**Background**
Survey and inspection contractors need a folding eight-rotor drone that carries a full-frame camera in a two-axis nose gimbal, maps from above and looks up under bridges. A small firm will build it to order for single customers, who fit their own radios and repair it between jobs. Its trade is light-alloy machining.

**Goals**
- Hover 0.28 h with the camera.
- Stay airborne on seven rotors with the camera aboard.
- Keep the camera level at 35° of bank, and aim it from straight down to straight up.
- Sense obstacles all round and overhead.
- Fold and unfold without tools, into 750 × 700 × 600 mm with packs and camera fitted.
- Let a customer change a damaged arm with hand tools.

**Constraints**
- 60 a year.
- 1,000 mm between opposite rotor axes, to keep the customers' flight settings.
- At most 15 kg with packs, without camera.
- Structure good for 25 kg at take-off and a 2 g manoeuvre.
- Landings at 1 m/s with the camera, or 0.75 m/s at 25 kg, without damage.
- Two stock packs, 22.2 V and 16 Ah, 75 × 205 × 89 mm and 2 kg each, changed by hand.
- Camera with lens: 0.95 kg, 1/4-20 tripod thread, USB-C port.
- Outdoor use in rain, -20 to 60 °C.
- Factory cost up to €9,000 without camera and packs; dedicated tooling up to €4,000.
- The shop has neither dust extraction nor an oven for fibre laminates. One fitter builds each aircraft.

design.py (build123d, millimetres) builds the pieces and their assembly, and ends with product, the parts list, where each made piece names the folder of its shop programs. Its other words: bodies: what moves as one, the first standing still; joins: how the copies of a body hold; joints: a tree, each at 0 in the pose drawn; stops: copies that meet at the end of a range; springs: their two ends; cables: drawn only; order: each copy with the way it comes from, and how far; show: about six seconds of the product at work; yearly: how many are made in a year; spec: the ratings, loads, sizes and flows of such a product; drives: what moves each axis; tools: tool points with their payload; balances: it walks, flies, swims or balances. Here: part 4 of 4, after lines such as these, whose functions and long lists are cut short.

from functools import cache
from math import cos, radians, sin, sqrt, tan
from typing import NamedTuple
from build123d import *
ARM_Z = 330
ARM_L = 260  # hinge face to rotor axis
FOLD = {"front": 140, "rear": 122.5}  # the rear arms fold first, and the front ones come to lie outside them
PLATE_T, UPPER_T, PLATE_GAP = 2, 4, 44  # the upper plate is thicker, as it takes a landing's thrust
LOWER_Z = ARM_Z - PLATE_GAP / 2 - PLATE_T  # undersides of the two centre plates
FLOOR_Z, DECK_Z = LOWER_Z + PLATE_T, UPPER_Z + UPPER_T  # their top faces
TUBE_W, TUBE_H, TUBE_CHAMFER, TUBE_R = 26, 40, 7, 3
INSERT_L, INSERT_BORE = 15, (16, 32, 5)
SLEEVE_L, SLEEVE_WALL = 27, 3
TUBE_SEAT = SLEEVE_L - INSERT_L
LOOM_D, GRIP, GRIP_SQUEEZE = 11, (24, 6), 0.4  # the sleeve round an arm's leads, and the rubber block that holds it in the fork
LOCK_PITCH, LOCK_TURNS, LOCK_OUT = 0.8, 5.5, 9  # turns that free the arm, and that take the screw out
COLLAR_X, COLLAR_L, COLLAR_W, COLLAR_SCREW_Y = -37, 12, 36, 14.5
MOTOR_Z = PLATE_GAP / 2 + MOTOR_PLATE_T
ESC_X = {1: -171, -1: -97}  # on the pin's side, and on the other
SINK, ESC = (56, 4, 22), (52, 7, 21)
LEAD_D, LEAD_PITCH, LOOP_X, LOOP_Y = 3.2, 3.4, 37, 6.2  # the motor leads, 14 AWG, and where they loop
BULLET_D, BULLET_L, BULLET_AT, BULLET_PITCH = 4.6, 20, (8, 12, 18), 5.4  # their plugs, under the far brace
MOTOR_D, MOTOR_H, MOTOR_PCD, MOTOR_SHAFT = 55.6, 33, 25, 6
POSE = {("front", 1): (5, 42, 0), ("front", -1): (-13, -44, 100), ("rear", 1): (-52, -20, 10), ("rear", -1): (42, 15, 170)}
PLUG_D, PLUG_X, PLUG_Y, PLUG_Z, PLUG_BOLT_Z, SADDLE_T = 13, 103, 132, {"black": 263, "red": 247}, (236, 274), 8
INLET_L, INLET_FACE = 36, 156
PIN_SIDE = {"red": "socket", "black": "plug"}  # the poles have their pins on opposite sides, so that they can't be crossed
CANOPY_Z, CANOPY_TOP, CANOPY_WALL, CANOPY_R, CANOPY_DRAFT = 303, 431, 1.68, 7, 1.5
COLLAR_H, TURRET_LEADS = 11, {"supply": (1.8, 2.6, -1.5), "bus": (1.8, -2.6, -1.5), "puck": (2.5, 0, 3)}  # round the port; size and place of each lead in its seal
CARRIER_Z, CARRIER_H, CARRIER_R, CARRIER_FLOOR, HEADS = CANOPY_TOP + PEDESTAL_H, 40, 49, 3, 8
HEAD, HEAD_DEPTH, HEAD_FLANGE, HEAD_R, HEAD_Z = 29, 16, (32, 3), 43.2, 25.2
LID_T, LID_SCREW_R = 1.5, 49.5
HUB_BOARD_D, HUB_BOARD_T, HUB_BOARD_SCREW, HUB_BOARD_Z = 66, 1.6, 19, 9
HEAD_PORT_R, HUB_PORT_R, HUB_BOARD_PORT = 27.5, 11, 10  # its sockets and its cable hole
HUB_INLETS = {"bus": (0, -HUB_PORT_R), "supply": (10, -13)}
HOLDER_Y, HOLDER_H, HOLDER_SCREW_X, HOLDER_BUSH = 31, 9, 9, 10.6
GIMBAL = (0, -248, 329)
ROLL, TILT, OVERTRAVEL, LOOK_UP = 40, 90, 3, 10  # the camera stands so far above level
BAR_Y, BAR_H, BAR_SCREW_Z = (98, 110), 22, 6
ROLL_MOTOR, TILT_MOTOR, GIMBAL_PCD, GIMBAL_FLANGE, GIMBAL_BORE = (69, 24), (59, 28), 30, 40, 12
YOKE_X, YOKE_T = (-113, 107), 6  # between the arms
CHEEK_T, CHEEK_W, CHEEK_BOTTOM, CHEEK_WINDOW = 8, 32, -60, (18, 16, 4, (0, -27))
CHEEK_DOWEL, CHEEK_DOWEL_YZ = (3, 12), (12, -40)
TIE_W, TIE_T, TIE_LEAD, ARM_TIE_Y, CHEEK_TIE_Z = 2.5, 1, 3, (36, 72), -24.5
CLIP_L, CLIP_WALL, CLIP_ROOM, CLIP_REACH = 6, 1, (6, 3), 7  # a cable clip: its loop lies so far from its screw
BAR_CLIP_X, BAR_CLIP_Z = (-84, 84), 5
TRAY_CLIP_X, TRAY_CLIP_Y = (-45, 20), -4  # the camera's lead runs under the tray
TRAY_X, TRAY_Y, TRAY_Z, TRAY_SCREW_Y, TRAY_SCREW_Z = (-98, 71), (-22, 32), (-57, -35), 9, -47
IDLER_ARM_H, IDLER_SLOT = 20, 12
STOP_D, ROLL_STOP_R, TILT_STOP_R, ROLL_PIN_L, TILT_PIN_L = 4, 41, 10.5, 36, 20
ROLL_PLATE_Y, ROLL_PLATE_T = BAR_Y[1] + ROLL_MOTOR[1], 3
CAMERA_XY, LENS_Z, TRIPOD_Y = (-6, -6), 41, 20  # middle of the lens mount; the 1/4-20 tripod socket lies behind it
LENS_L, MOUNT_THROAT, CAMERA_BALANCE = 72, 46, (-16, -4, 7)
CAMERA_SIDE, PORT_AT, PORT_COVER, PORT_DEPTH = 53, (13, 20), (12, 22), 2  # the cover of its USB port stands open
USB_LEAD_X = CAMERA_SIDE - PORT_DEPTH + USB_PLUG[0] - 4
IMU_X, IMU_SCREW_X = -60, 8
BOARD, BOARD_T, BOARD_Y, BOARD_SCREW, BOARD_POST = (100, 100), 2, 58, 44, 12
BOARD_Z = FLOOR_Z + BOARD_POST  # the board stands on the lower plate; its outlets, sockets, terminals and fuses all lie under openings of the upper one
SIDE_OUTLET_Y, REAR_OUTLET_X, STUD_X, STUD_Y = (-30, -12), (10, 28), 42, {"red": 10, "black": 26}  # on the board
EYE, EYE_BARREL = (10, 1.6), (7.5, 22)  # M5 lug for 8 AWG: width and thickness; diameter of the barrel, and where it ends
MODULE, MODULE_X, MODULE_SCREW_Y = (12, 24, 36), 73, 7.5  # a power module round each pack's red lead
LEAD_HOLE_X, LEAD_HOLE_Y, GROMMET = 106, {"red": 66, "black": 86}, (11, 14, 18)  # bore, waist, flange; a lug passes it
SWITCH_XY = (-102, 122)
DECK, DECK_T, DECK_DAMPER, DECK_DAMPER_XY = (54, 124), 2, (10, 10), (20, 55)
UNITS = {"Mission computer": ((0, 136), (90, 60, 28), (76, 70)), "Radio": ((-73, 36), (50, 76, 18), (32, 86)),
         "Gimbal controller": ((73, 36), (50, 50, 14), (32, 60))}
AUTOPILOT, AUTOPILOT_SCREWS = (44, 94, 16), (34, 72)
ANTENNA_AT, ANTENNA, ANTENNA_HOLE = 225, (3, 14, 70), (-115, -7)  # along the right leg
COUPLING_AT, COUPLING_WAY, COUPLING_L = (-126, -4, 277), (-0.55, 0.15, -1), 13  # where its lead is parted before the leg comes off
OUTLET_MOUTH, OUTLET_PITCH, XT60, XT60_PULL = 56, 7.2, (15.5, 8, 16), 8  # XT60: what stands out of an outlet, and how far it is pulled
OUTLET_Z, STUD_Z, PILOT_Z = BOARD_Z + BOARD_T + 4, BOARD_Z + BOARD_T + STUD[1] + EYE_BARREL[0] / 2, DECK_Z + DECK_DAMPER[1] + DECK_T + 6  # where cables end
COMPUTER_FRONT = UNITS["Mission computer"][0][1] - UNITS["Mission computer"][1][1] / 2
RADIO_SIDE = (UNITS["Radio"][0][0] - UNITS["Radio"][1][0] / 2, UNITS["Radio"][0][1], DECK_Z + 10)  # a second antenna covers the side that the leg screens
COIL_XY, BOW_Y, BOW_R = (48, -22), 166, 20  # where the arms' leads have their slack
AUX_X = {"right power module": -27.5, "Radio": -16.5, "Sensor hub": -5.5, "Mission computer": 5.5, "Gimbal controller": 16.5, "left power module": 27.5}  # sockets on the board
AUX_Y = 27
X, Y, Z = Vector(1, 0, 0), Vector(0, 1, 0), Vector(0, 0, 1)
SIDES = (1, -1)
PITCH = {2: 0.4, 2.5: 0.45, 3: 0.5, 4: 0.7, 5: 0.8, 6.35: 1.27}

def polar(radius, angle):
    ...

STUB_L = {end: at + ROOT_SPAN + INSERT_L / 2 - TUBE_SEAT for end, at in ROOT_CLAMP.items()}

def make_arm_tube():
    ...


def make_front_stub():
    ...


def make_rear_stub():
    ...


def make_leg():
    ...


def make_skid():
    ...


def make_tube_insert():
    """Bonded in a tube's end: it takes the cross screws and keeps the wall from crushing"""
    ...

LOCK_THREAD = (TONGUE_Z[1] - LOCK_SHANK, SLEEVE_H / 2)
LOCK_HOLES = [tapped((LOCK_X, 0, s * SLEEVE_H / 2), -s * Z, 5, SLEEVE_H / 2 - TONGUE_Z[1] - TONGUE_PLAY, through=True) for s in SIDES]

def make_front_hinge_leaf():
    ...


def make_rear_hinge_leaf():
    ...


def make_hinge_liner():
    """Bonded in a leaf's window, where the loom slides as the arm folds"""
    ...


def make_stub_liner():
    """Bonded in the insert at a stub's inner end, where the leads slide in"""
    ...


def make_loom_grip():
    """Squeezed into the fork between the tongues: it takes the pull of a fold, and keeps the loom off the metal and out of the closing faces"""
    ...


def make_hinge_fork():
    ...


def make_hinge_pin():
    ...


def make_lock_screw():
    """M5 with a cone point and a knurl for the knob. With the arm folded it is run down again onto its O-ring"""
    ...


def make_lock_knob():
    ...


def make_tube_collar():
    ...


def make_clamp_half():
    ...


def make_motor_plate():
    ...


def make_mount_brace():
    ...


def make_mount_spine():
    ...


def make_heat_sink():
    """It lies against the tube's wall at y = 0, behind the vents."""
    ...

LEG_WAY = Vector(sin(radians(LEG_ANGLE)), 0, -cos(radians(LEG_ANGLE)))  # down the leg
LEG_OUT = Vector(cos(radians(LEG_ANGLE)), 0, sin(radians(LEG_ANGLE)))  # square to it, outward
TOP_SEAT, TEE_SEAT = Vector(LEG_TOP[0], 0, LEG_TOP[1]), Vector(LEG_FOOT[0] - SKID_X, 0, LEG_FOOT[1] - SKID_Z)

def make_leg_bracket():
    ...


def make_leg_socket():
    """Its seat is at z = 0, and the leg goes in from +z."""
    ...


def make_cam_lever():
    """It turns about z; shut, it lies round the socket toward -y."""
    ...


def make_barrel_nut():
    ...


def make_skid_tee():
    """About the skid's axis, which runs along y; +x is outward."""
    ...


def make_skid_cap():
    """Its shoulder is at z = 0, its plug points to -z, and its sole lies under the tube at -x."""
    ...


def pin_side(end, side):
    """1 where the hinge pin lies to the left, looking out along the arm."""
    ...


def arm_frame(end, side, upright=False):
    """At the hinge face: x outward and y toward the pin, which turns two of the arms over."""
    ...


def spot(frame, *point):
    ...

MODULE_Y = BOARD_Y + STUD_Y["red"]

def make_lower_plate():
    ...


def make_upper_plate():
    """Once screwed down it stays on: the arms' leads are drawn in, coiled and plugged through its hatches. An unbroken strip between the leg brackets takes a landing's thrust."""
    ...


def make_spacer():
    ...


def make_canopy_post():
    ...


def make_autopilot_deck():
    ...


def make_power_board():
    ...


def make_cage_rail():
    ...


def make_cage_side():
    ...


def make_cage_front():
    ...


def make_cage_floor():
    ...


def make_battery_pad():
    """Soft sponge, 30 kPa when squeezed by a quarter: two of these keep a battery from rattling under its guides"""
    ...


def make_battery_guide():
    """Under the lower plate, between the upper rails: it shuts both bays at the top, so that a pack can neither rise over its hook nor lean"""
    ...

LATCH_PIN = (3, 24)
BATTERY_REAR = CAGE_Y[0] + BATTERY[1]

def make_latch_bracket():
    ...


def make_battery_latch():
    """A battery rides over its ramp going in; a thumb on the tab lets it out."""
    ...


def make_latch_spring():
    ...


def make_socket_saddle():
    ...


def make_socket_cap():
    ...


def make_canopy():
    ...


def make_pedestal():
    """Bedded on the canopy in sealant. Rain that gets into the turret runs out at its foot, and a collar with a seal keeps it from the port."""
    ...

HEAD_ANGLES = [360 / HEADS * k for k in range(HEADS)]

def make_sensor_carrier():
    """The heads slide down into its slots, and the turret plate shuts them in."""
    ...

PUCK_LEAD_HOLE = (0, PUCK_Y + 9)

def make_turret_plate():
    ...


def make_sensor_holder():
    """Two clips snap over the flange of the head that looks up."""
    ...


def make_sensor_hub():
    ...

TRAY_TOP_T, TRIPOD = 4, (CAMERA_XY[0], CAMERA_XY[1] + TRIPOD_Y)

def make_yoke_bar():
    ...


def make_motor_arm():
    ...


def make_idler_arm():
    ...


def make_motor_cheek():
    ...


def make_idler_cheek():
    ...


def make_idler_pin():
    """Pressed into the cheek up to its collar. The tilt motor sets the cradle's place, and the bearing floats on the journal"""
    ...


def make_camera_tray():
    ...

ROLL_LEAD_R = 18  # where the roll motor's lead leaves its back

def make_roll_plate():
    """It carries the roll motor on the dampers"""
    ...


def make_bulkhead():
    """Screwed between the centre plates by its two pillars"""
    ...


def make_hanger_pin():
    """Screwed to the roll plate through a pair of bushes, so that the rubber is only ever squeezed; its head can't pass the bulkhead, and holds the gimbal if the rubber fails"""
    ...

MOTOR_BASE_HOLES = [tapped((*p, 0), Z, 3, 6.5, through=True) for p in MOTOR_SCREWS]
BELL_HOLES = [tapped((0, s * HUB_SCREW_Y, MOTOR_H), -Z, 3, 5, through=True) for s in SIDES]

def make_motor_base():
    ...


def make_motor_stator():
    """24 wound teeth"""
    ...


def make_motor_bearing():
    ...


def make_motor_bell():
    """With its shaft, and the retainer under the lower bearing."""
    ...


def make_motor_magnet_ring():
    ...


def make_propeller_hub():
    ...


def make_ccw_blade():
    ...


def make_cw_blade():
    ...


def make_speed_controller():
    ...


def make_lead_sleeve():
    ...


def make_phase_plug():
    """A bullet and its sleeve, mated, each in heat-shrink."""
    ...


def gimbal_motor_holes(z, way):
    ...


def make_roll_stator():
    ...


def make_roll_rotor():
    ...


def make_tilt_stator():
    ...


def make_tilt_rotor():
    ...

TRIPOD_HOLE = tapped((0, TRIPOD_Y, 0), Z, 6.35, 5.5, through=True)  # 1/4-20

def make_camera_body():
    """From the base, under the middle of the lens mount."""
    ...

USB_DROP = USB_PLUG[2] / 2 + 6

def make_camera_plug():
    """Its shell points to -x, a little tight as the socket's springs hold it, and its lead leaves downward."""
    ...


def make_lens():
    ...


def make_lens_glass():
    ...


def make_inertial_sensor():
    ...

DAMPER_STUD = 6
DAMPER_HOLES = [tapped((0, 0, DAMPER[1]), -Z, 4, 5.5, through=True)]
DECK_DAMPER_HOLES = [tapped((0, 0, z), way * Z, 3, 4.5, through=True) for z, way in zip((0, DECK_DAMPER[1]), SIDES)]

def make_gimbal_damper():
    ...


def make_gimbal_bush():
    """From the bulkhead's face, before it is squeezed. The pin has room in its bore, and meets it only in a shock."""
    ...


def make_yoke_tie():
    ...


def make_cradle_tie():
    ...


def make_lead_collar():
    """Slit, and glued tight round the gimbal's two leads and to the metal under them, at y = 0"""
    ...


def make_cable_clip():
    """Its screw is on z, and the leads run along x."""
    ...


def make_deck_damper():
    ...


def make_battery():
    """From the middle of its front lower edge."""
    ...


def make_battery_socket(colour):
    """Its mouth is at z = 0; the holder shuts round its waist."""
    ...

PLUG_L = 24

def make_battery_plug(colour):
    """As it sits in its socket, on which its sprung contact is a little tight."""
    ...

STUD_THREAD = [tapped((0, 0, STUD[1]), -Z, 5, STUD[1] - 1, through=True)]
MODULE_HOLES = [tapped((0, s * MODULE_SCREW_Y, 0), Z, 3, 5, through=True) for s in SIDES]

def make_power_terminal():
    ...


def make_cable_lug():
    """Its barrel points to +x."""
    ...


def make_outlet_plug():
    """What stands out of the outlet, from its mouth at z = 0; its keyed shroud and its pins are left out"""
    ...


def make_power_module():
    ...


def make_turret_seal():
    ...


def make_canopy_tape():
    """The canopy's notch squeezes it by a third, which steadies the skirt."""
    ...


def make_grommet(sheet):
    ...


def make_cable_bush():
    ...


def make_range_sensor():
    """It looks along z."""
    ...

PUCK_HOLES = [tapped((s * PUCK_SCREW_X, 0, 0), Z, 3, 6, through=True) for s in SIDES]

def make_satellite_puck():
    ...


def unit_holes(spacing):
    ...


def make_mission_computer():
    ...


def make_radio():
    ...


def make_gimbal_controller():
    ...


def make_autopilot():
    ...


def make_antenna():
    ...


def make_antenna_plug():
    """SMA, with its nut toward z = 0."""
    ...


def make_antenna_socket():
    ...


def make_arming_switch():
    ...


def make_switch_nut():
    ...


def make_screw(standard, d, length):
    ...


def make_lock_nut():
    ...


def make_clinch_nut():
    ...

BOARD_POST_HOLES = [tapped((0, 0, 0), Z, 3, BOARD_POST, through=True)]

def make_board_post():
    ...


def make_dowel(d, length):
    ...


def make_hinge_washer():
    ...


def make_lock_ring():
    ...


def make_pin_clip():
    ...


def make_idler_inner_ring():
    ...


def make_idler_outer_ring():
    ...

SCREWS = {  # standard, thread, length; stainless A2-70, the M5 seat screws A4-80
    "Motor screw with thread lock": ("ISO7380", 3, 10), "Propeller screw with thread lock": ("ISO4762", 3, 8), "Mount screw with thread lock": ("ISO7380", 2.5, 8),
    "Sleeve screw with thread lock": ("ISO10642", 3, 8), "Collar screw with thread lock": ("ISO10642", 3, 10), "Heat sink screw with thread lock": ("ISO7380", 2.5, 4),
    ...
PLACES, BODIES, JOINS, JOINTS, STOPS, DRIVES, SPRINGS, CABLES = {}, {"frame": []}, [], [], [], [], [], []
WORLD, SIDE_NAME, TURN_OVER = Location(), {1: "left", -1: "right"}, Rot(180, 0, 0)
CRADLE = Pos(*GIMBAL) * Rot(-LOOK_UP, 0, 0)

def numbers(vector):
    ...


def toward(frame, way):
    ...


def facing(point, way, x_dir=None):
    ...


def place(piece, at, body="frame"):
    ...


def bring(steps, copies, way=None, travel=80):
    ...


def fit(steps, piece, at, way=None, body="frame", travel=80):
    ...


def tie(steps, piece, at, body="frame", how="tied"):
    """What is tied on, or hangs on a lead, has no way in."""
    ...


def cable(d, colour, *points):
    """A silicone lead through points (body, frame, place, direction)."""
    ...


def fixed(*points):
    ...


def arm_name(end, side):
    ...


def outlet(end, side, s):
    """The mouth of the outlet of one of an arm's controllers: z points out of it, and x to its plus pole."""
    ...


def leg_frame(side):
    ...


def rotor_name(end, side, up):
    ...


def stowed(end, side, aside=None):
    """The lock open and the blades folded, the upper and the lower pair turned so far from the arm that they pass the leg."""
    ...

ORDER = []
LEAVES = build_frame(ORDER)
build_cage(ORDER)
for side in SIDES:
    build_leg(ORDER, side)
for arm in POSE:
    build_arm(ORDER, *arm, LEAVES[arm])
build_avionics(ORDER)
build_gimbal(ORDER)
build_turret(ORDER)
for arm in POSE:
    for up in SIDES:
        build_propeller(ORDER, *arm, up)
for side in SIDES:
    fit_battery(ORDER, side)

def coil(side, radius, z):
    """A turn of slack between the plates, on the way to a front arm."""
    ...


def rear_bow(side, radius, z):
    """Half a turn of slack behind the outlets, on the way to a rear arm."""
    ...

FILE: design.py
def wire_arm(end, side):
    """A folding arm draws 50 mm of each lead out of the frame: from a coil in front, and from a bow across the middle behind.
    Through the hinge the six run as one loom in a sleeve, which the fork grips: it bends round the pin at 21 mm, and is stiff enough to be pushed back."""
    arm, frame, inner = arm_name(end, side), arm_frame(end, side), -TUBE_SEAT - STUB_L[end]
    mount = frame * Pos(ARM_L, 0, 0)
    loom = lambda y, z: [(body, frame, (x, y, z), X) for body, x in (("frame", -70), ("frame", -3), (arm, 1), (arm, SLEEVE_L))]
    cable(LOOM_D, "black", *loom(0, 0))
    for k, (s, x) in enumerate(ESC_X.items()):
        lane, face = s * 4.3, ARM_L + x - ESC[0] / 2
        run = lambda z: [("frame", frame, (inner - 2, lane, z), X), *loom(s * (1.85 if z else 3.85), z * 1.85 / 6), *[(arm, frame, (u, lane, z), X) for u in sorted({ARM_L + ESC_X[1] - ESC[0] / 2, face})]]
        for colour, pole in (("red", 1), ("black", -1)):
            z, height = 6 * pole * pin_side(end, side), ARM_Z + 6 * pole
            cup, sheath = (spot(outlet(end, side, s), pole * OUTLET_PITCH / 2, 0, along) for along in (XT60[2] / 2, XT60[2]))
            if end == "front":
                start = [(cup, side * X), (sheath, side * X), ((side * (89 + 4 * s + 2 * side * pole), cup.Y - 18, OUTLET_Z - 4), -Y), *coil(side, 22 + 2 * s, height - 10)]
            else:
                start = [(cup, Y), (sheath, Y), *rear_bow(side, BOW_R + 2 * s, height + 2 * side), ((side * 42, 140 - lane, height), side * X)]
            cable(3.6, colour, *fixed(*start), *run(z))
        pin = side * (4 + 4 * k + 8 * (end == "rear"))
        path = [((pin, AUTOPILOT[1] / 2, PILOT_Z), Y), ((pin, 62, PILOT_Z), Y), ((pin, 78, DECK_Z + 2), -Z)]
        if end == "front":
            path += [((pin + side * 8, 56, 344), (side * 0.5, -1, 0)), ((side * (66 + 2 * k), 22, 342), (side * 0.4, -1, 0)), *coil(side, 16 + 2 * k, 338)]
        else:
            path += [((side * 2 * k, 104, 342), (-side * 0.5, 1, 0)), ((-side * (26 + 2 * k), 140, 344), Y), ((-side * 4, BOW_Y + 2 * k, 344 + side), side * X), ((side * 30, 136 + lane, 336), side * X)]
        cable(1.8, "white", *fixed(*path), *run(0))
        for phase, colour in ((-1, "black"), (0, "red"), (1, "yellow")):  # each motor's leads loop round to the far brace, where they are plugged to its controller's
            y, z, loop = s * (BULLET_AT[1] + phase * BULLET_PITCH), -s * BULLET_AT[2], s * (LOOP_Y + phase * LEAD_PITCH)
            cable(LEAD_D, "orange", *[(arm, mount, p, w) for p, w in (
                ((sqrt((MOTOR_D / 2) ** 2 - loop ** 2) - 0.5, loop, s * (MOTOR_Z + 3)), X), ((LOOP_X, loop, s * 17), -s * Z), ((LOOP_X, loop, -s * 5), -s * Z),
                ((LOOP_X - 11, y, z), -X), ((BULLET_AT[0] + BULLET_L / 2, y, z), -X))])
            fit(ORDER, "Phase plug", mount * facing((BULLET_AT[0], y, z), X), toward(mount, X), arm, 40)
            cable(LEAD_D, colour, *[(arm, mount, p, -X) for p in (
                (BULLET_AT[0] - BULLET_L / 2, y, z), *[(COLLAR_X + e * INSERT_L / 2, s * (1 + phase * LEAD_PITCH), -s * 10.5) for e in SIDES],
                (ESC_X[-1] + ESC[0] / 2 + (2 if s > 0 else 0), lane, s * phase * 4), *([(x + ESC[0] / 2, lane, s * phase * 4)] if s > 0 else []))])
        tie(ORDER, "Lead sleeve", mount * Pos(LOOP_X, s * LOOP_Y, s * 6), arm, "threaded")


def wire_batteries(side):
    battery = f"{SIDE_NAME[side]} battery"
    for colour, z in PLUG_Z.items():
        y, hole, out = BOARD_Y + STUD_Y[colour], (side * LEAD_HOLE_X, LEAD_HOLE_Y[colour]), z + 22
        cable(6, colour, (battery, WORLD, (side * 58, BATTERY_REAR, out), Y), *fixed(((side * 80, 208, z + 8), (side, 0, -0.3)), ((side * PLUG_X, INLET_FACE + PLUG_L, z), -Y)))
        cable(6, colour, *fixed(((side * PLUG_X, INLET_FACE - INLET_L, z), -Y), ((*hole, LOWER_Z - 6), Z), ((*hole, FLOOR_Z + 1), Z),
                                ((side * (LEAD_HOLE_X - 24), y, STUD_Z), -side * X), ((side * (STUD_X + EYE_BARREL[1]), y, STUD_Z), -side * X)))


def wire_avionics():
    top, unit_z = BOARD_Z + BOARD_T + 6, DECK_Z + 8
    rise = lambda name: [((AUX_X[name], BOARD_Y + AUX_Y, top), Z), ((AUX_X[name], BOARD_Y + AUX_Y, DECK_Z - 4), Z)]
    for side in SIDES:  # each power module has a fused feed, and a lead of its own to the autopilot
        feed, high = rise(f"{SIDE_NAME[side]} power module")[0], FLOOR_Z + MODULE[2]
        cable(2.5, "red", *fixed(feed, ((side * STUD_X, MODULE_Y + 8, high - 3), side * X), ((side * (MODULE_X - MODULE[0] / 2), MODULE_Y + 8, high - 3), side * X)))
        cable(3, "grey", *fixed(((side * MODULE_X, MODULE_Y + MODULE[1] / 2, high - 3), Y), ((side * (MODULE_X - 2), 95, DECK_Z), Z), ((side * 60, 88, PILOT_Z + 3), (-side, -1, 0.5)), ((side * 42, 62, PILOT_Z + 5), (-side * 0.6, -1, 0)),
                                ((side * AUTOPILOT[0] / 2, 41, PILOT_Z + 4), -side * X)))
    cable(3, "red", *fixed(*rise("Mission computer"), ((AUX_X["Mission computer"], COMPUTER_FRONT, unit_z + 2), Y)))
    for name, side in (("Radio", -1), ("Gimbal controller", 1)):
        (x, y), (width, length, _), _ = UNITS[name]
        cable(3, "red", *fixed(*rise(name), ((side * 48, 88, unit_z + 2), side * X), ((side * 66, y + length / 2, unit_z), -Y)))
        cable(2, "grey", *fixed(((side * AUTOPILOT[0] / 2, 30, PILOT_Z), side * X), ((x - side * width / 2, 30, unit_z), side * X)))
    cable(2.5, "grey", *fixed(((0, AUTOPILOT[1] / 2, PILOT_Z), Y), ((0, COMPUTER_FRONT, PILOT_Z), Y)))
    cable(3, "blue", *fixed(((-45, COMPUTER_FRONT + 14, unit_z), -X), ((-81, UNITS["Radio"][0][1] + UNITS["Radio"][1][1] / 2, unit_z), -Y)))
    cable(2, "grey", *fixed(((*SWITCH_XY, LOWER_Z + 19), Z), ((-70, 104, 345), (1, -0.5, 0)), ((-24, 72, DECK_Z), Z), ((-20, 60, PILOT_Z + 4), -Y), ((-20, AUTOPILOT[1] / 2, PILOT_Z + 4), -Y)))
    (x, y, z), half = RADIO_SIDE, UNITS["Radio"][1][1] / 2
    cable(1.4, "black", *fixed(((x + 10, y + half, z), Y), ((x + 4, y + half + 7, z), -X), ((x - ANTENNA[0] / 2, y + ANTENNA[2] / 2, z), -Y)))
    coupling = facing(COUPLING_AT, COUPLING_WAY)
    cable(2.5, "black", *fixed(((x + 7, y - half, z), -Y), ((x - 2, y - half - 11, z + 4), -X), ((ANTENNA_HOLE[0] + 3, ANTENNA_HOLE[1] - 3, z + 1), (-1, 0.5, -0.8)), ((*ANTENNA_HOLE, DECK_Z), -Z), ((*ANTENNA_HOLE, LOWER_Z), -Z)),
          ("frame", coupling, (0, 0, -COUPLING_L), Z))
    cable(2.5, "black", ("frame", coupling, (0, 0, COUPLING_L), Z), ("frame", leg_frame(-1) * facing(TOP_SEAT, LEG_WAY, LEG_OUT), (-TUBE_W / 2 - 1.5, 0, ANTENNA_AT - ANTENNA[2] / 2), Z))
    bring(ORDER, [place("Antenna socket", coupling), place("Antenna plug", coupling)], -Y)
    hub_top, port_z, pilot_top = CARRIER_Z + HUB_BOARD_Z + HUB_BOARD_T + 4, CARRIER_Z + HEAD_Z + 3, DECK_Z + DECK_DAMPER[1] + DECK_T + AUTOPILOT[2]
    starts = {"supply": [*rise("Sensor hub"), ((-12, 72, pilot_top + 4), (-0.3, -1, 0.7)), ((-27, 24, 401), (0, -1, 0.1))], "bus": [((-17, 36, pilot_top), Z), ((-25, 16, 402), (0, -1, 0.2))],
              "puck": [((-12, 36, pilot_top), Z), ((-23, 16, 405), (0, -1, 0.2))]}
    for k, (name, (d, x, y)) in enumerate(TURRET_LEADS.items()):  # a turn of slack under the roof lets the canopy come off its posts
        turn = [((u, v, 404 + 2.5 * n + k), (-v, u, 1)) for n, (u, v) in enumerate(polar(28 - 2.5 * k, 270 + 90 * n) for n in range(4))]
        lead = [*starts[name], *turn, ((x - 10, y - 12, 415 + k), (1, 0.4, 0.2)), ((x, y, CANOPY_TOP - 2), Z), ((x, y, hub_top), Z)]
        if name in HUB_INLETS:
            u, v = HUB_INLETS[name]
            end = [(((x + u) / 2, (y + v) / 2, hub_top + 9), (u - x, v - y, 0)), ((u, v, hub_top), -Z)]
        else:
            end = [((*PUCK_LEAD_HOLE, CARRIER_Z + CARRIER_H + z), Z) for z in (0, LID_T)]
        cable(d, {"supply": "red", "bus": "grey", "puck": "black"}[name], *fixed(*lead, *end))
    cable(2, "grey", *fixed(((0, HUB_PORT_R, hub_top), Z), ((0, HOLDER_Y, CARRIER_Z + CARRIER_H), Z), ((0, HOLDER_Y, CARRIER_Z + CARRIER_H + LID_T + HOLDER_H), Z)))
    for angle in HEAD_ANGLES:
        cable(2, "grey", *[("frame", Rot(0, 0, angle), p, w) for p, w in (((HEAD_PORT_R, 0, hub_top), Z), ((HEAD_R, 0, port_z), X))])


def wire_gimbal():
    centre, roll, tilt, unit_z = Pos(*GIMBAL), "gimbal roll", "gimbal tilt", DECK_Z + 7
    ((_, controller_y), controller, _), bar_y, bar_z = UNITS["Gimbal controller"], BAR_Y[0] - CLIP_ROOM[1] / 2, BAR_CLIP_Z - CLIP_REACH
    down = lambda x, z: fixed(((x, -70, DECK_Z), -Z), ((x, -86, GIMBAL[2] + z), -Y)) + [(roll, centre, (x, BAR_Y[0] - 1, z), -Y)]
    from_controller = lambda k: fixed(((66 + 6 * k, controller_y - controller[1] / 2, unit_z), -Y), ((36, -54 - 4 * k, unit_z + 8), (-1, -0.6, 0)))
    cable(3, "black", *from_controller(2), *fixed(((16, -70, DECK_Z), -Z), ((10, -88, GIMBAL[2] + 14), -Y), *[((0, GIMBAL[1] + ROLL_PLATE_Y + y, GIMBAL[2] + ROLL_LEAD_R), -Y) for y in (ROLL_PLATE_T + 1, 0)]))
    cable(3, "black", *from_controller(1), *down(3, 0), *[(roll, centre, p, w) for p, w in (((14, 87, 0), X), ((40, 94, 0), X), ((BAR_CLIP_X[1], bar_y, bar_z), X), ((103, 76, 0), -Y), ((103, TILT_MOTOR[0] / 2 - 3, 0), -Y))])
    # The sensor's and the camera's lead are tied along the idler arm, and lie in a short loop across its end, to a tie on the front of the cheek.
    # Each is set to 90 mm between those ties, no more than the tilt needs: at every roll and tilt it hangs 24 mm from the blades, and pulled taut it still can't come within 11
    arm_x, top, cheek_x, front = YOKE_X[0] - YOKE_T / 2, (IDLER_ARM_H + TIE_LEAD) / 2, TRAY_X[0] - CHEEK_T / 2, -(CHEEK_W + TIE_LEAD) / 2
    along_arm = lambda s: [(roll, centre, p, w) for p, w in (((-14, 87, 2.5 * s), -X), ((-40, 94, 1.5 * s), -X), ((BAR_CLIP_X[0], bar_y, bar_z + 1.5 * s), -X), ((-106, 89 - 1.5 * s, 11), (-1, -1, 0.5)),
                                                             *[((arm_x - 1.5 * s, y, top), -Y) for y in ARM_TIE_Y[::-1]], ((arm_x - 8 - 1.5 * s, 16, 10 - s), (-0.3, -1, -0.3)))]
    on_cradle = lambda s, *rest: [(tilt, CRADLE, p, w) for p, w in (((arm_x - 8.5 - 1.5 * s, -9, -2 - 2 * s), (0.2, -1, -0.35)), ((cheek_x - 10 - 1.5 * s, front - 3, -9 - s), (1, -0.15, -0.7)),
                                                                    *[((cheek_x - 1.5 * s, front, z), -Z) for z in (CHEEK_TIE_Z, TRAY_Z[0] + 3)], ((-90, front + 2 - 1.5 * s, TRAY_Z[0] - 8), (1, 0.3, 0)), *rest)]
    cable(2.5, "black", *from_controller(0), *down(-2, -2.5), *along_arm(-1), *on_cradle(-1, ((-78, 2, -56), (0.2, 0.7, 1)), ((IMU_X - 4.5, 11, -44), X)))
    # The camera's lead goes on under the tray, and up through it to the USB port on the far side; its small plug, for the computer, is the end that is threaded
    clips = [((x, TRAY_CLIP_Y - CLIP_REACH, TRAY_Z[1] - TRAY_TOP_T - CLIP_ROOM[1] / 2), X) for x in TRAY_CLIP_X]
    plug = Vector(*CAMERA_XY, TRAY_Z[1]) + Vector(USB_LEAD_X, PORT_AT[0], PORT_AT[1] - USB_DROP)
    cable(3, "black", *fixed(((32, COMPUTER_FRONT, unit_z + 14), -Y), ((46, 40, unit_z + 23), -Y), ((45, -26, unit_z + 19), (-0.2, -1, 0)), ((8, -64, unit_z + 11), (-0.7, -0.5, -0.5))), *down(-2, 2.5), *along_arm(1),
          *on_cradle(1, ((-72, -11, -51), (1, 0, 0.9)), *clips, ((plug.X - 9, plug.Y - 9, -50), (1, 1, 0)), ((plug.X, plug.Y, TRAY_Z[1] - TRAY_TOP_T), Z), (plug, Z)))


for arm in POSE:
    wire_arm(*arm)
for side in SIDES:
    wire_batteries(side)
wire_avionics()
wire_gimbal()


def copies(piece, shape=None):
    shape = shape or make_screw(*SCREWS[piece])
    return [at * shape for at in PLACES[piece]]


if __name__ == "__main__":
    assembly = Compound(children=[
        *copies("Lower plate", make_lower_plate()),  # Lower plate
        *copies("Cage rail", make_cage_rail()),  # Cage rail
        *copies("Battery guide", make_battery_guide()),  # Battery guide
        *copies("Battery pad", make_battery_pad()),  # Battery pad
        *copies("Grommet", make_grommet(PLATE_T)),  # Grommet
        *copies("Arming switch", make_arming_switch()),  # Arming switch
        *copies("Switch nut", make_switch_nut()),  # Switch nut
        *copies("Board post", make_board_post()),  # Board post
        *copies("Power board", make_power_board()),  # Power board
        *copies("Power terminal", make_power_terminal()),  # Power terminal
        *copies("Cable lug", make_cable_lug()),  # Cable lug
        *copies("Power module", make_power_module()),  # Power module
        *copies("Clamp half", make_clamp_half()),  # Clamp half
        *copies("Front stub", make_front_stub()),  # Front stub
        *copies("Tube insert", make_tube_insert()),  # Tube insert
        *copies("Front hinge leaf", make_front_hinge_leaf()),  # Front hinge leaf
        *copies("Rear hinge leaf", make_rear_hinge_leaf()),  # Rear hinge leaf
        *copies("Hinge liner", make_hinge_liner()),  # Hinge liner
        *copies("Stub liner", make_stub_liner()),  # Stub liner
        *copies("Loom grip", make_loom_grip()),  # Loom grip
        *copies("Canopy tape", make_canopy_tape()),  # Canopy tape
        *copies("Tube collar", make_tube_collar()),  # Tube collar
        *copies("Rear stub", make_rear_stub()),  # Rear stub
        *copies("Leg bracket", make_leg_bracket()),  # Leg bracket
        *copies("Bulkhead", make_bulkhead()),  # Bulkhead
        *copies("Spacer", make_spacer()),  # Spacer
        *copies("Upper plate", make_upper_plate()),  # Upper plate
        *copies("Clinch nut", make_clinch_nut()),  # Clinch nut
        *copies("Deck grommet", make_grommet(UPPER_T)),  # Deck grommet
        *copies("Outlet plug", make_outlet_plug()),  # Outlet plug
        *copies("Mission computer", make_mission_computer()),  # Mission computer
        *copies("Radio", make_radio()),  # Radio
        *copies("Gimbal controller", make_gimbal_controller()),  # Gimbal controller
        *copies("Deck damper", make_deck_damper()),  # Deck damper
        *copies("Autopilot deck", make_autopilot_deck()),  # Autopilot deck
        *copies("Autopilot", make_autopilot()),  # Autopilot
        *copies("Canopy post", make_canopy_post()),  # Canopy post
        *copies("Lock nut", make_lock_nut()),  # Lock nut
        *copies("Cage floor", make_cage_floor()),  # Cage floor
        *copies("Latch bracket", make_latch_bracket()),  # Latch bracket
        *copies("Latch spring", make_latch_spring()),  # Latch spring
        *copies("Battery latch", make_battery_latch()),  # Battery latch
        *copies("Latch pin", make_dowel(*LATCH_PIN)),  # Latch pin
        *copies("Cage side", make_cage_side()),  # Cage side
        *copies("Socket saddle", make_socket_saddle()),  # Socket saddle
        *copies("Black socket", make_battery_socket("black")),  # Black socket
        *copies("Red socket", make_battery_socket("red")),  # Red socket
        *copies("Socket cap", make_socket_cap()),  # Socket cap
        *copies("Cage front", make_cage_front()),  # Cage front
        *copies("Leg socket", make_leg_socket()),  # Leg socket
        *copies("Cam lever", make_cam_lever()),  # Cam lever
        *copies("Barrel nut", make_barrel_nut()),  # Barrel nut
        *copies("Leg", make_leg()),  # Leg
        *copies("Skid tee", make_skid_tee()),  # Skid tee
        *copies("Skid", make_skid()),  # Skid
        *copies("Skid cap", make_skid_cap()),  # Skid cap
        *copies("Antenna", make_antenna()),  # Antenna
        *copies("Antenna socket", make_antenna_socket()),  # Antenna socket
        *copies("Antenna plug", make_antenna_plug()),  # Antenna plug
        *copies("Arm tube", make_arm_tube()),  # Arm tube
        *copies("Heat sink", make_heat_sink()),  # Heat sink
        *copies("Speed controller", make_speed_controller()),  # Speed controller
        *copies("Hinge fork", make_hinge_fork()),  # Hinge fork
        *copies("Motor plate", make_motor_plate()),  # Motor plate
        *copies("Motor stator", make_motor_stator()),  # Motor stator
        *copies("Motor magnet ring", make_motor_magnet_ring()),  # Motor magnet ring
        *copies("Motor base", make_motor_base()),  # Motor base
        *copies("Motor bell", make_motor_bell()),  # Motor bell
        *copies("Motor bearing", make_motor_bearing()),  # Motor bearing
        *copies("Mount spine", make_mount_spine()),  # Mount spine
        *copies("Mount brace", make_mount_brace()),  # Mount brace
        *copies("Hinge washer", make_hinge_washer()),  # Hinge washer
        *copies("Hinge pin", make_hinge_pin()),  # Hinge pin
        *copies("Pin clip", make_pin_clip()),  # Pin clip
        *copies("Lock screw", make_lock_screw()),  # Lock screw
        *copies("Lock knob", make_lock_knob()),  # Lock knob
        *copies("Lock ring", make_lock_ring()),  # Lock ring
        *copies("Yoke bar", make_yoke_bar()),  # Yoke bar
        *copies("Roll stop pin", make_dowel(STOP_D, ROLL_PIN_L)),  # Roll stop pin
        *copies("Cable bush", make_cable_bush()),  # Cable bush
        *copies("Roll stator", make_roll_stator()),  # Roll stator
        *copies("Roll rotor", make_roll_rotor()),  # Roll rotor
        *copies("Roll plate", make_roll_plate()),  # Roll plate
        *copies("Motor arm", make_motor_arm()),  # Motor arm
        *copies("Camera tray", make_camera_tray()),  # Camera tray
        *copies("Inertial sensor", make_inertial_sensor()),  # Inertial sensor
        *copies("Motor cheek", make_motor_cheek()),  # Motor cheek
        *copies("Tilt stator", make_tilt_stator()),  # Tilt stator
        *copies("Tilt rotor", make_tilt_rotor()),  # Tilt rotor
        *copies("Idler cheek", make_idler_cheek()),  # Idler cheek
        *copies("Idler pin", make_idler_pin()),  # Idler pin
        *copies("Tilt stop pin", make_dowel(STOP_D, TILT_PIN_L)),  # Tilt stop pin
        *copies("Idler arm", make_idler_arm()),  # Idler arm
        *copies("Idler bearing outer ring", make_idler_outer_ring()),  # Idler bearing outer ring
        *copies("Idler bearing inner ring", make_idler_inner_ring()),  # Idler bearing inner ring
        *copies("Gimbal damper", make_gimbal_damper()),  # Gimbal damper
        *copies("Gimbal bush", make_gimbal_bush()),  # Gimbal bush
        *copies("Hanger pin", make_hanger_pin()),  # Hanger pin
        *copies("Cheek dowel", make_dowel(*CHEEK_DOWEL)),  # Cheek dowel
        *copies("Yoke tie", make_yoke_tie()),  # Yoke tie
        *copies("Cradle tie", make_cradle_tie()),  # Cradle tie
        *copies("Lead collar", make_lead_collar()),  # Lead collar
        *copies("Cable clip", make_cable_clip()),  # Cable clip
        *copies("Camera body", make_camera_body()),  # Camera body
        *copies("Camera plug", make_camera_plug()),  # Camera plug
        *copies("Lens", make_lens()),  # Lens
        *copies("Lens glass", make_lens_glass()),  # Lens glass
        *copies("Canopy", make_canopy()),  # Canopy
        *copies("Pedestal", make_pedestal()),  # Pedestal
        *copies("Turret seal", make_turret_seal()),  # Turret seal
        *copies("Sensor carrier", make_sensor_carrier()),  # Sensor carrier
        *copies("Sensor hub", make_sensor_hub()),  # Sensor hub
        *copies("Range sensor", make_range_sensor()),  # Range sensor
        *copies("Turret plate", make_turret_plate()),  # Turret plate
        *copies("Satellite puck", make_satellite_puck()),  # Satellite puck
        *copies("Sensor holder", make_sensor_holder()),  # Sensor holder
        *copies("CW propeller hub", make_propeller_hub()),  # CW propeller hub
        *copies("CW propeller blade", make_cw_blade()),  # CW propeller blade
        *copies("CCW propeller hub", make_propeller_hub()),  # CCW propeller hub
        *copies("CCW propeller blade", make_ccw_blade()),  # CCW propeller blade
        *copies("Battery", make_battery()),  # Battery
        *copies("Black plug", make_battery_plug("black")),  # Black plug
        *copies("Red plug", make_battery_plug("red")),  # Red plug
        *copies("Lead sleeve", make_lead_sleeve()),  # Lead sleeve
        *copies("Phase plug", make_phase_plug()),  # Phase plug
        *copies("Terminal screw with thread lock"),  # Terminal screw with thread lock
        *copies("Frame screw with thread lock"),  # Frame screw with thread lock
        *copies("Deck screw with thread lock"),  # Deck screw with thread lock
        *copies("Avionics screw with thread lock"),  # Avionics screw with thread lock
        *copies("Sleeve screw with thread lock"),  # Sleeve screw with thread lock
        *copies("Collar screw with thread lock"),  # Collar screw with thread lock
        *copies("Clamp bolt"),  # Clamp bolt
        *copies("Tail bolt with thread lock"),  # Tail bolt with thread lock
        *copies("Cage screw with thread lock"),  # Cage screw with thread lock
        *copies("Socket bolt"),  # Socket bolt
        *copies("Draw bolt with thread lock"),  # Draw bolt with thread lock
        *copies("Seat screw with thread lock"),  # Seat screw with thread lock
        *copies("Pinch screw with thread lock"),  # Pinch screw with thread lock
        *copies("Heat sink screw with thread lock"),  # Heat sink screw with thread lock
        *copies("Motor screw with thread lock"),  # Motor screw with thread lock
        *copies("Mount screw with thread lock"),  # Mount screw with thread lock
        *copies("Yoke screw with thread lock"),  # Yoke screw with thread lock
        *copies("Gimbal screw with thread lock"),  # Gimbal screw with thread lock
        *copies("Sensor screw with thread lock"),  # Sensor screw with thread lock
        *copies("Cheek screw with thread lock"),  # Cheek screw with thread lock
        *copies("Damper screw with thread lock"),  # Damper screw with thread lock
        *copies("Camera screw with nylon patch"),  # Camera screw with nylon patch
        *copies("Pedestal screw with nylon patch"),  # Pedestal screw with nylon patch
        *copies("Carrier screw"),  # Carrier screw
        *copies("Turret screw"),  # Turret screw
        *copies("Guide screw"),  # Guide screw
        *copies("Clip screw with thread lock"),  # Clip screw with thread lock
        *copies("Propeller screw with thread lock"),  # Propeller screw with thread lock
    ])


def threads(bores):
    return [{"male": False, "d": b.d, "pitch": PITCH[b.d], "from": numbers(b.at), "to": numbers(Vector(b.at) + b.along * b.thread)} for b in bores]


def made(material, finish, *names, **more):
    return {name: {"folder": name.lower().replace(" ", "_"), "material": material, "finish": finish, **more} for name in names}


def bought(what, finish, grams, bores=(), **more):
    return {"bought": what, "finish": finish, "grams": grams, **({"threads": threads(bores)} if bores else {}), **more}


def spin(angle):
    """All eight rotors, each the way its blades bite."""
    return {rotor_name(*arm, up): -angle * up * pin_side(*arm) for arm in POSE for up in SIDES}


def parked(end, angle, aside=None):
    """A pair of arms made ready to fold, after the rotors have turned by angle."""
    return {joint: value + spin(angle).get(joint, 0) for s in SIDES for joint, value in stowed(end, s, aside).items()}


HARD_ALLOY, TUBE_ALLOY, BAR_ALLOY = "aluminium 7075-T6", "aluminium 6063-T6", "aluminium 6061-T6"
STAINLESS, HARD_STAINLESS = "stainless steel 303", "stainless steel 420"  # its bar is bought quenched and tempered, 600 MPa at yield

CARBON, BLACK, RED, SILVER = "#383838 anodised aluminium", "#1c1c1c anodised aluminium", "#c01820 anodised aluminium", "aluminium"
MOTOR = "brushless outrunner motor 5016, 320 rpm/V, 22.2 V 50 A, sensorless"
ROLL_UNIT, TILT_UNIT = (f"brushless gimbal motor {size} with magnetic encoder and hollow shaft, 12 V 1.5 A" for size in (6208, 5212))
CAMERA = "full-frame camera, 61 MP, with 35 mm lens"
LOCK_THREAD_ENDS = {"d": 5, "pitch": LOCK_PITCH, "from": [0, 0, LOCK_THREAD[0]], "to": [0, 0, LOCK_THREAD[1]]}

product = {
    "name": "Folding coaxial eight-rotor inspection and mapping drone",
    "yearly": 60,
    "pieces": {
        **made(TUBE_ALLOY, CARBON, "Arm tube", "Front stub", "Rear stub"),
        **made(BAR_ALLOY, CARBON, "Leg"),
        **made(TUBE_ALLOY, CARBON, "Skid"),
        **made(HARD_ALLOY, BLACK, "Lower plate", "Upper plate", "Autopilot deck", "Cage side", "Cage front", "Cage floor", "Turret plate", "Roll plate", "Motor plate", "Leg bracket",
               "Leg socket", "Skid tee", "Latch bracket", "Bulkhead", "Yoke bar", "Motor arm", "Idler arm", "Motor cheek", "Idler cheek", "Camera tray"),
        **made(HARD_ALLOY, SILVER, "Front hinge leaf", "Rear hinge leaf", "Tube collar", "Clamp half", "Tube insert"),
        **made(HARD_ALLOY, SILVER, "Hinge fork", threads=threads(LOCK_HOLES)),
        **made(HARD_ALLOY, RED, "Lock knob", "Mount brace", "Mount spine", "Cam lever", "Battery latch"),
        **made(BAR_ALLOY, BLACK, "Cage rail", "Spacer", "Canopy post"),
        **made(BAR_ALLOY, SILVER, "Heat sink"),
        **made(STAINLESS, "stainless steel", "Idler pin"),
        **made(HARD_STAINLESS, "stainless steel", "Barrel nut"),
        **made(HARD_STAINLESS, "stainless steel", "Lock screw", threads=[{"male": True, **LOCK_THREAD_ENDS}]),
        **made("stainless steel 304", "stainless steel", "Latch spring"),
        **made("ASA", "#f4f5f8 plastic", "Canopy"),
        **made("PA12", "#1c1c1c plastic", "Pedestal", "Hinge liner", "Socket saddle", "Socket cap"),
        **made("PA12", "#e0cc1c plastic", "Sensor carrier", "Sensor holder"),
        **made("rubber EPDM", "#282828 rubber", "Skid cap"),
        **made("foam", "black foam", "Battery pad"),
        **made("FR4", "green", "Power board", "Sensor hub"),
        **made("PA12", "#1c1c1c plastic", "Stub liner"),
        **made("rubber EPDM", "#282828 rubber", "Loom grip"),
        **made(HARD_ALLOY, BLACK, "Hanger pin"),
        **made("PA12", "#1c1c1c plastic", "Battery guide"),
        "Motor base": bought(MOTOR, "aluminium", 27, MOTOR_BASE_HOLES),
        "Motor stator": bought(MOTOR, "copper", 106),
        "Motor bearing": bought(MOTOR, "steel", 4),
        "Motor bell": bought(MOTOR, "aluminium", 24, BELL_HOLES),
        "Motor magnet ring": bought(MOTOR, "#242424 paint", 60),
        **{f"{hand} propeller {part}": bought(f"folding carbon propeller 18.2 x 6.3 inch, {hand}, with friction pivots", finish, grams)
           for hand in ("CW", "CCW") for part, finish, grams in (("hub", BLACK, 13), ("blade", "#3a3a3c plastic", 14))},
        "Speed controller": bought("brushless motor speed controller 6S 60 A", "black plastic", 28),
        "Lead sleeve": bought("heat-shrink sleeve 8 mm", "black rubber", 1, material="rubber"),
        "Phase plug": bought("3.5 mm bullet plug and socket in heat-shrink, 60 A", "#ff7a1a plastic", 1.5),
        "Roll stator": bought(ROLL_UNIT, BLACK, 150, gimbal_motor_holes(0, 1)),
        "Roll rotor": bought(ROLL_UNIT, BLACK, 95, gimbal_motor_holes(ROLL_MOTOR[1], -1)),
        "Tilt stator": bought(TILT_UNIT, BLACK, 125, gimbal_motor_holes(0, 1)),
        "Tilt rotor": bought(TILT_UNIT, BLACK, 75, gimbal_motor_holes(TILT_MOTOR[1], -1)),
        "Camera body": bought(CAMERA, "#202020 plastic", 665, [TRIPOD_HOLE]),
        "Lens": bought(CAMERA, "#181818 plastic", 260),
        "Lens glass": bought(CAMERA, "#10141c paint", 20, material="glass"),
        "Camera plug": bought("angled USB Type-C plug of the camera's lead, 5 V 3 A", "black plastic", 3),
        "Cable clip": bought("nylon cable clip 6 x 3, for an M2.5 screw", "black plastic", 0.2, material="PA6"),
        "Inertial sensor": bought("gimbal inertial sensor module 5 V", "black plastic", 4),
        "Gimbal damper": {**bought("silicone vibration mount 15 x 15, M4 stud and nut", "grey rubber", 7),
                          "threads": threads(DAMPER_HOLES) + [{"male": True, "d": 4, "pitch": PITCH[4], "from": [0, 0, 0], "to": [0, 0, -DAMPER_STUD]}]},
        "Gimbal bush": bought("silicone isolator bush 18 x 16, 45 Shore A", "grey rubber", 3, material="silicone"),
        **{name: bought("nylon cable tie 2.5 mm", "black plastic", 0.2, material="PA6") for name in ("Yoke tie", "Cradle tie")},
        "Deck damper": bought("silicone vibration mount 10 x 10, M3 nuts", "blue rubber", 2, DECK_DAMPER_HOLES),
        "Battery": bought("hard-case lithium polymer battery 6S 22.2 V 16 Ah, with protection and thermistor", "#161616 plastic", 2000),
        **{f"{colour.capitalize()} {part}": bought(f"AS150 7 mm anti-spark {part}, {'shrouded male' if PIN_SIDE[colour] == part else 'female'}, 150 A, {colour}", f"{colour} plastic", 11)
           for colour in PLUG_Z for part in ("socket", "plug")},
        "Power terminal": bought("M5 press-fit terminal, 16 pins, 180 A", "tin", 5, STUD_THREAD),
        "Outlet plug": bought("XT60 cable plug with sheath, male, 60 A", "yellow plastic", 4),
        "Cable lug": bought("tinned copper cable lug M5 for 8 AWG", "tin", 4),
        "Power module": bought("autopilot power module, Hall current sensor 200 A and 5.3 V 3 A supply", "black plastic", 20, MODULE_HOLES),
        "Grommet": bought("rubber grommet 11 x 14", "black rubber", 1, material="rubber"),
        "Deck grommet": bought("rubber grommet 11 x 14, for 4 mm sheet", "black rubber", 1, material="rubber"),
        "Lead collar": bought("slit silicone collar 8 x 5 x 6, for two leads", "black rubber", 0.2, material="silicone"),
        "Turret seal": bought("split rubber cable seal 20 mm, for three leads", "black rubber", 3, material="rubber EPDM"),
        "Canopy tape": bought("self-adhesive foam tape 8 x 1.5", "black foam", 0.2, material="foam"),
        "Cable bush": bought("nylon cable bush 10 x 12 x 12", "black plastic", 0.6, material="PA6"),
        "Range sensor": bought("infrared time-of-flight range sensor 5 V, with a 3.3 V I2C bus", "#161616 plastic", 12),
        "Satellite puck": bought("GNSS receiver and compass 5 V", "#38383a plastic", 49, PUCK_HOLES),
        "Autopilot": bought("autopilot with inertial sensors, barometer and two supply inputs, 5 V 2.5 W", "#d86a1c plastic", 75, unit_holes(AUTOPILOT_SCREWS)),
        **{name: bought(what + ", in a flanged case", BLACK, grams) for name, what, grams in (
            ("Mission computer", "mission computer 5 V 10 W", 140), ("Radio", "control and video radio 12 V 8 W", 90), ("Gimbal controller", "two-axis brushless gimbal controller 12 V 3 A", 35))},
        "Antenna": bought("adhesive on-metal patch antenna 2.4 GHz", "black plastic", 5),
        **{name: bought("SMA cable plug and socket", "brass", 3) for name in ("Antenna socket", "Antenna plug")},
        "Arming switch": {**bought("push switch 7 mm, 24 V 1 A", "black plastic", 4), "threads": [{"male": True, "d": 7, "pitch": 0.75, "from": [0, 0, -PLATE_T], "to": [0, 0, 3]}]},
        "Switch nut": {**bought("panel nut M7 x 0.75", "steel", 0.6), "threads": [{"male": False, "d": 7, "pitch": 0.75, "from": [0, 0, 0], "to": [0, 0, 1.8]}]},
        "Board post": bought("aluminium hexagon spacer M3 x 12", "aluminium", 0.7, BOARD_POST_HOLES, material=BAR_ALLOY),
        **{name: {"bought": f"{standard} {'' if standard == 'TAPPING' else 'M'}{d}x{length}", "finish": "stainless steel"} for name, (standard, d, length) in SCREWS.items() if name != "Camera screw with nylon patch"},
        "Camera screw with nylon patch": {**bought("1/4-20 camera screw, 9 mm", "stainless steel", 6), "threads": [{"male": True, "d": 6.35, "pitch": PITCH[6.35], "from": [0, 0, 0], "to": [0, 0, -9]}]},
        "Lock nut": {"bought": "ISO10511 M3", "finish": "stainless steel"},
        "Clinch nut": {"bought": "CLINCH M3", "finish": "stainless steel"},
        "Hinge pin": bought("hardened clevis pin 5 x 48 with clip groove", "stainless steel", 8, material=HARD_STAINLESS),
        "Hinge washer": bought("polyurethane friction washer 6.5 x 10 x 1.5, 90 Shore A", "#d8d4c8 rubber", 0.1, material="TPU"),
        "Lock ring": {"bought": "ORING 5x2", "material": "rubber EPDM"},
        "Cheek dowel": {"bought": "ISO2338 3x12"},
        "Pin clip": {"bought": "DIN6799 4"},
        "Latch pin": {"bought": "ISO2338 3x24"},
        "Roll stop pin": bought(f"hardened dowel pin DIN 6325 {STOP_D} x {ROLL_PIN_L}", "stainless steel", 3.5, material=HARD_STAINLESS),
        "Tilt stop pin": bought(f"hardened dowel pin DIN 6325 {STOP_D} x {TILT_PIN_L}", "stainless steel", 2, material=HARD_STAINLESS),
        "Idler bearing inner ring": {"bought": "BEARING 685"},
        "Idler bearing outer ring": {"bought": "BEARING 685"},
    },
    "bodies": BODIES,
    "joins": JOINS,
    "joints": JOINTS,
    "stops": STOPS,
    "springs": SPRINGS,
    "drives": DRIVES,
    "tools": [{"on": "Camera body-1", "at": numbers(spot(CRADLE, *CAMERA_BALANCE)), "payload_kg": 0.95}],
    "balances": True,
    # 22.2 V: two packs in parallel, each by two 8 AWG leads and AS150 plugs of opposite genders to the power board's terminals; 100 A hovering with the camera, and 225 A at 25 kg.
    #   At full throttle the propellers load each motor to about 37 A: 300 A, or 150 A from each pack. A motor takes its peak of 60 A only for a moment, as it speeds up.
    #   Each pack has its own protection and thermistor; a main fuse would drop the aircraft, so only the branches are fused.
    #   Eight XT60 outlets each feed a 60 A speed controller by a plugged 12 AWG pair; three 14 AWG phase leads with bullet plugs go on to its 50 A motor, and a signal lead comes from the autopilot.
    # 5.3 V, 3 A, twice: each power module, fed through a 2 A fuse, reads one pack's current and supplies one of the autopilot's two inputs. Either carries the autopilot (0.5 A)
    #   and its satellite puck alone, and nothing else hangs on them.
    # 12 V, 4 A, from the power board: radio (0.7 A, fused 1.5 A, with a lead to each of its two antennas) and gimbal controller (3 A, fused 3.5 A), which drives the roll and tilt motors
    #   and reads their encoders and the inertial sensor; the tilt, sensor and camera leads pass through the roll shaft.
    # 5 V, 4 A, from the power board: mission computer (2 A with the camera, whose USB lead feeds it; fused 3 A) and the hub of the nine range sensors (0.45 A, fused 1 A).
    # 3.3 V, made on the hub: its two I2C switches and all pull-ups. Its bus has a socket and a lead of its own to the autopilot's 3.3 V port, whose 5 V pin it leaves open.
    # There are no brakes. The arming switch and the radio's cut command stop all motors through the autopilot, and unplugging the packs isolates the aircraft.
    "cables": CABLES,
    "order": ORDER,
    "show": [
        {"move": {**spin(360), "gimbal tilt": LOOK_UP + 85}, "seconds": 1, "steady": True},
        {"move": {**spin(900), "gimbal tilt": LOOK_UP - 80}, "seconds": 1.5, "steady": True},
        {"move": {**spin(1260), "gimbal tilt": 0, "gimbal roll": 35}, "seconds": 1, "steady": True},
        {"move": {**spin(1620), "gimbal roll": -35}, "seconds": 1, "steady": True},
        {"move": {**spin(1800), "gimbal roll": 0}, "seconds": 0.5, "steady": True},
        {"move": {**parked("front", 1800, (180, 180)), **parked("rear", 1800)}, "seconds": 0.8},
        {"move": {arm_name("rear", s): FOLD["rear"] for s in SIDES}, "seconds": 0.7},
        {"move": {**parked("front", 1800), **{arm_name("front", s): FOLD["front"] for s in SIDES}}, "seconds": 0.8},
    ],
    "spec": {"grams": 13300, "volts": 22.2, "watts": 2150, "run_hours": 0.28, "use": "outdoor", "celsius": [-20, 60], "rpm": 7100,
             "loads": [*[{"on": f"Motor plate-{k}", "newtons": 61, "way": [0, 0, 1]} for k in (1, 2, 5, 6)],  # an eighth of 25 kg at 2 g, on both motors of a front and of a rear arm
                       *[{"on": f"Skid tee-{k}", "newtons": 1400, "way": [0, 0, 1]} for k in (1, 2)]]},  # a firm landing
}
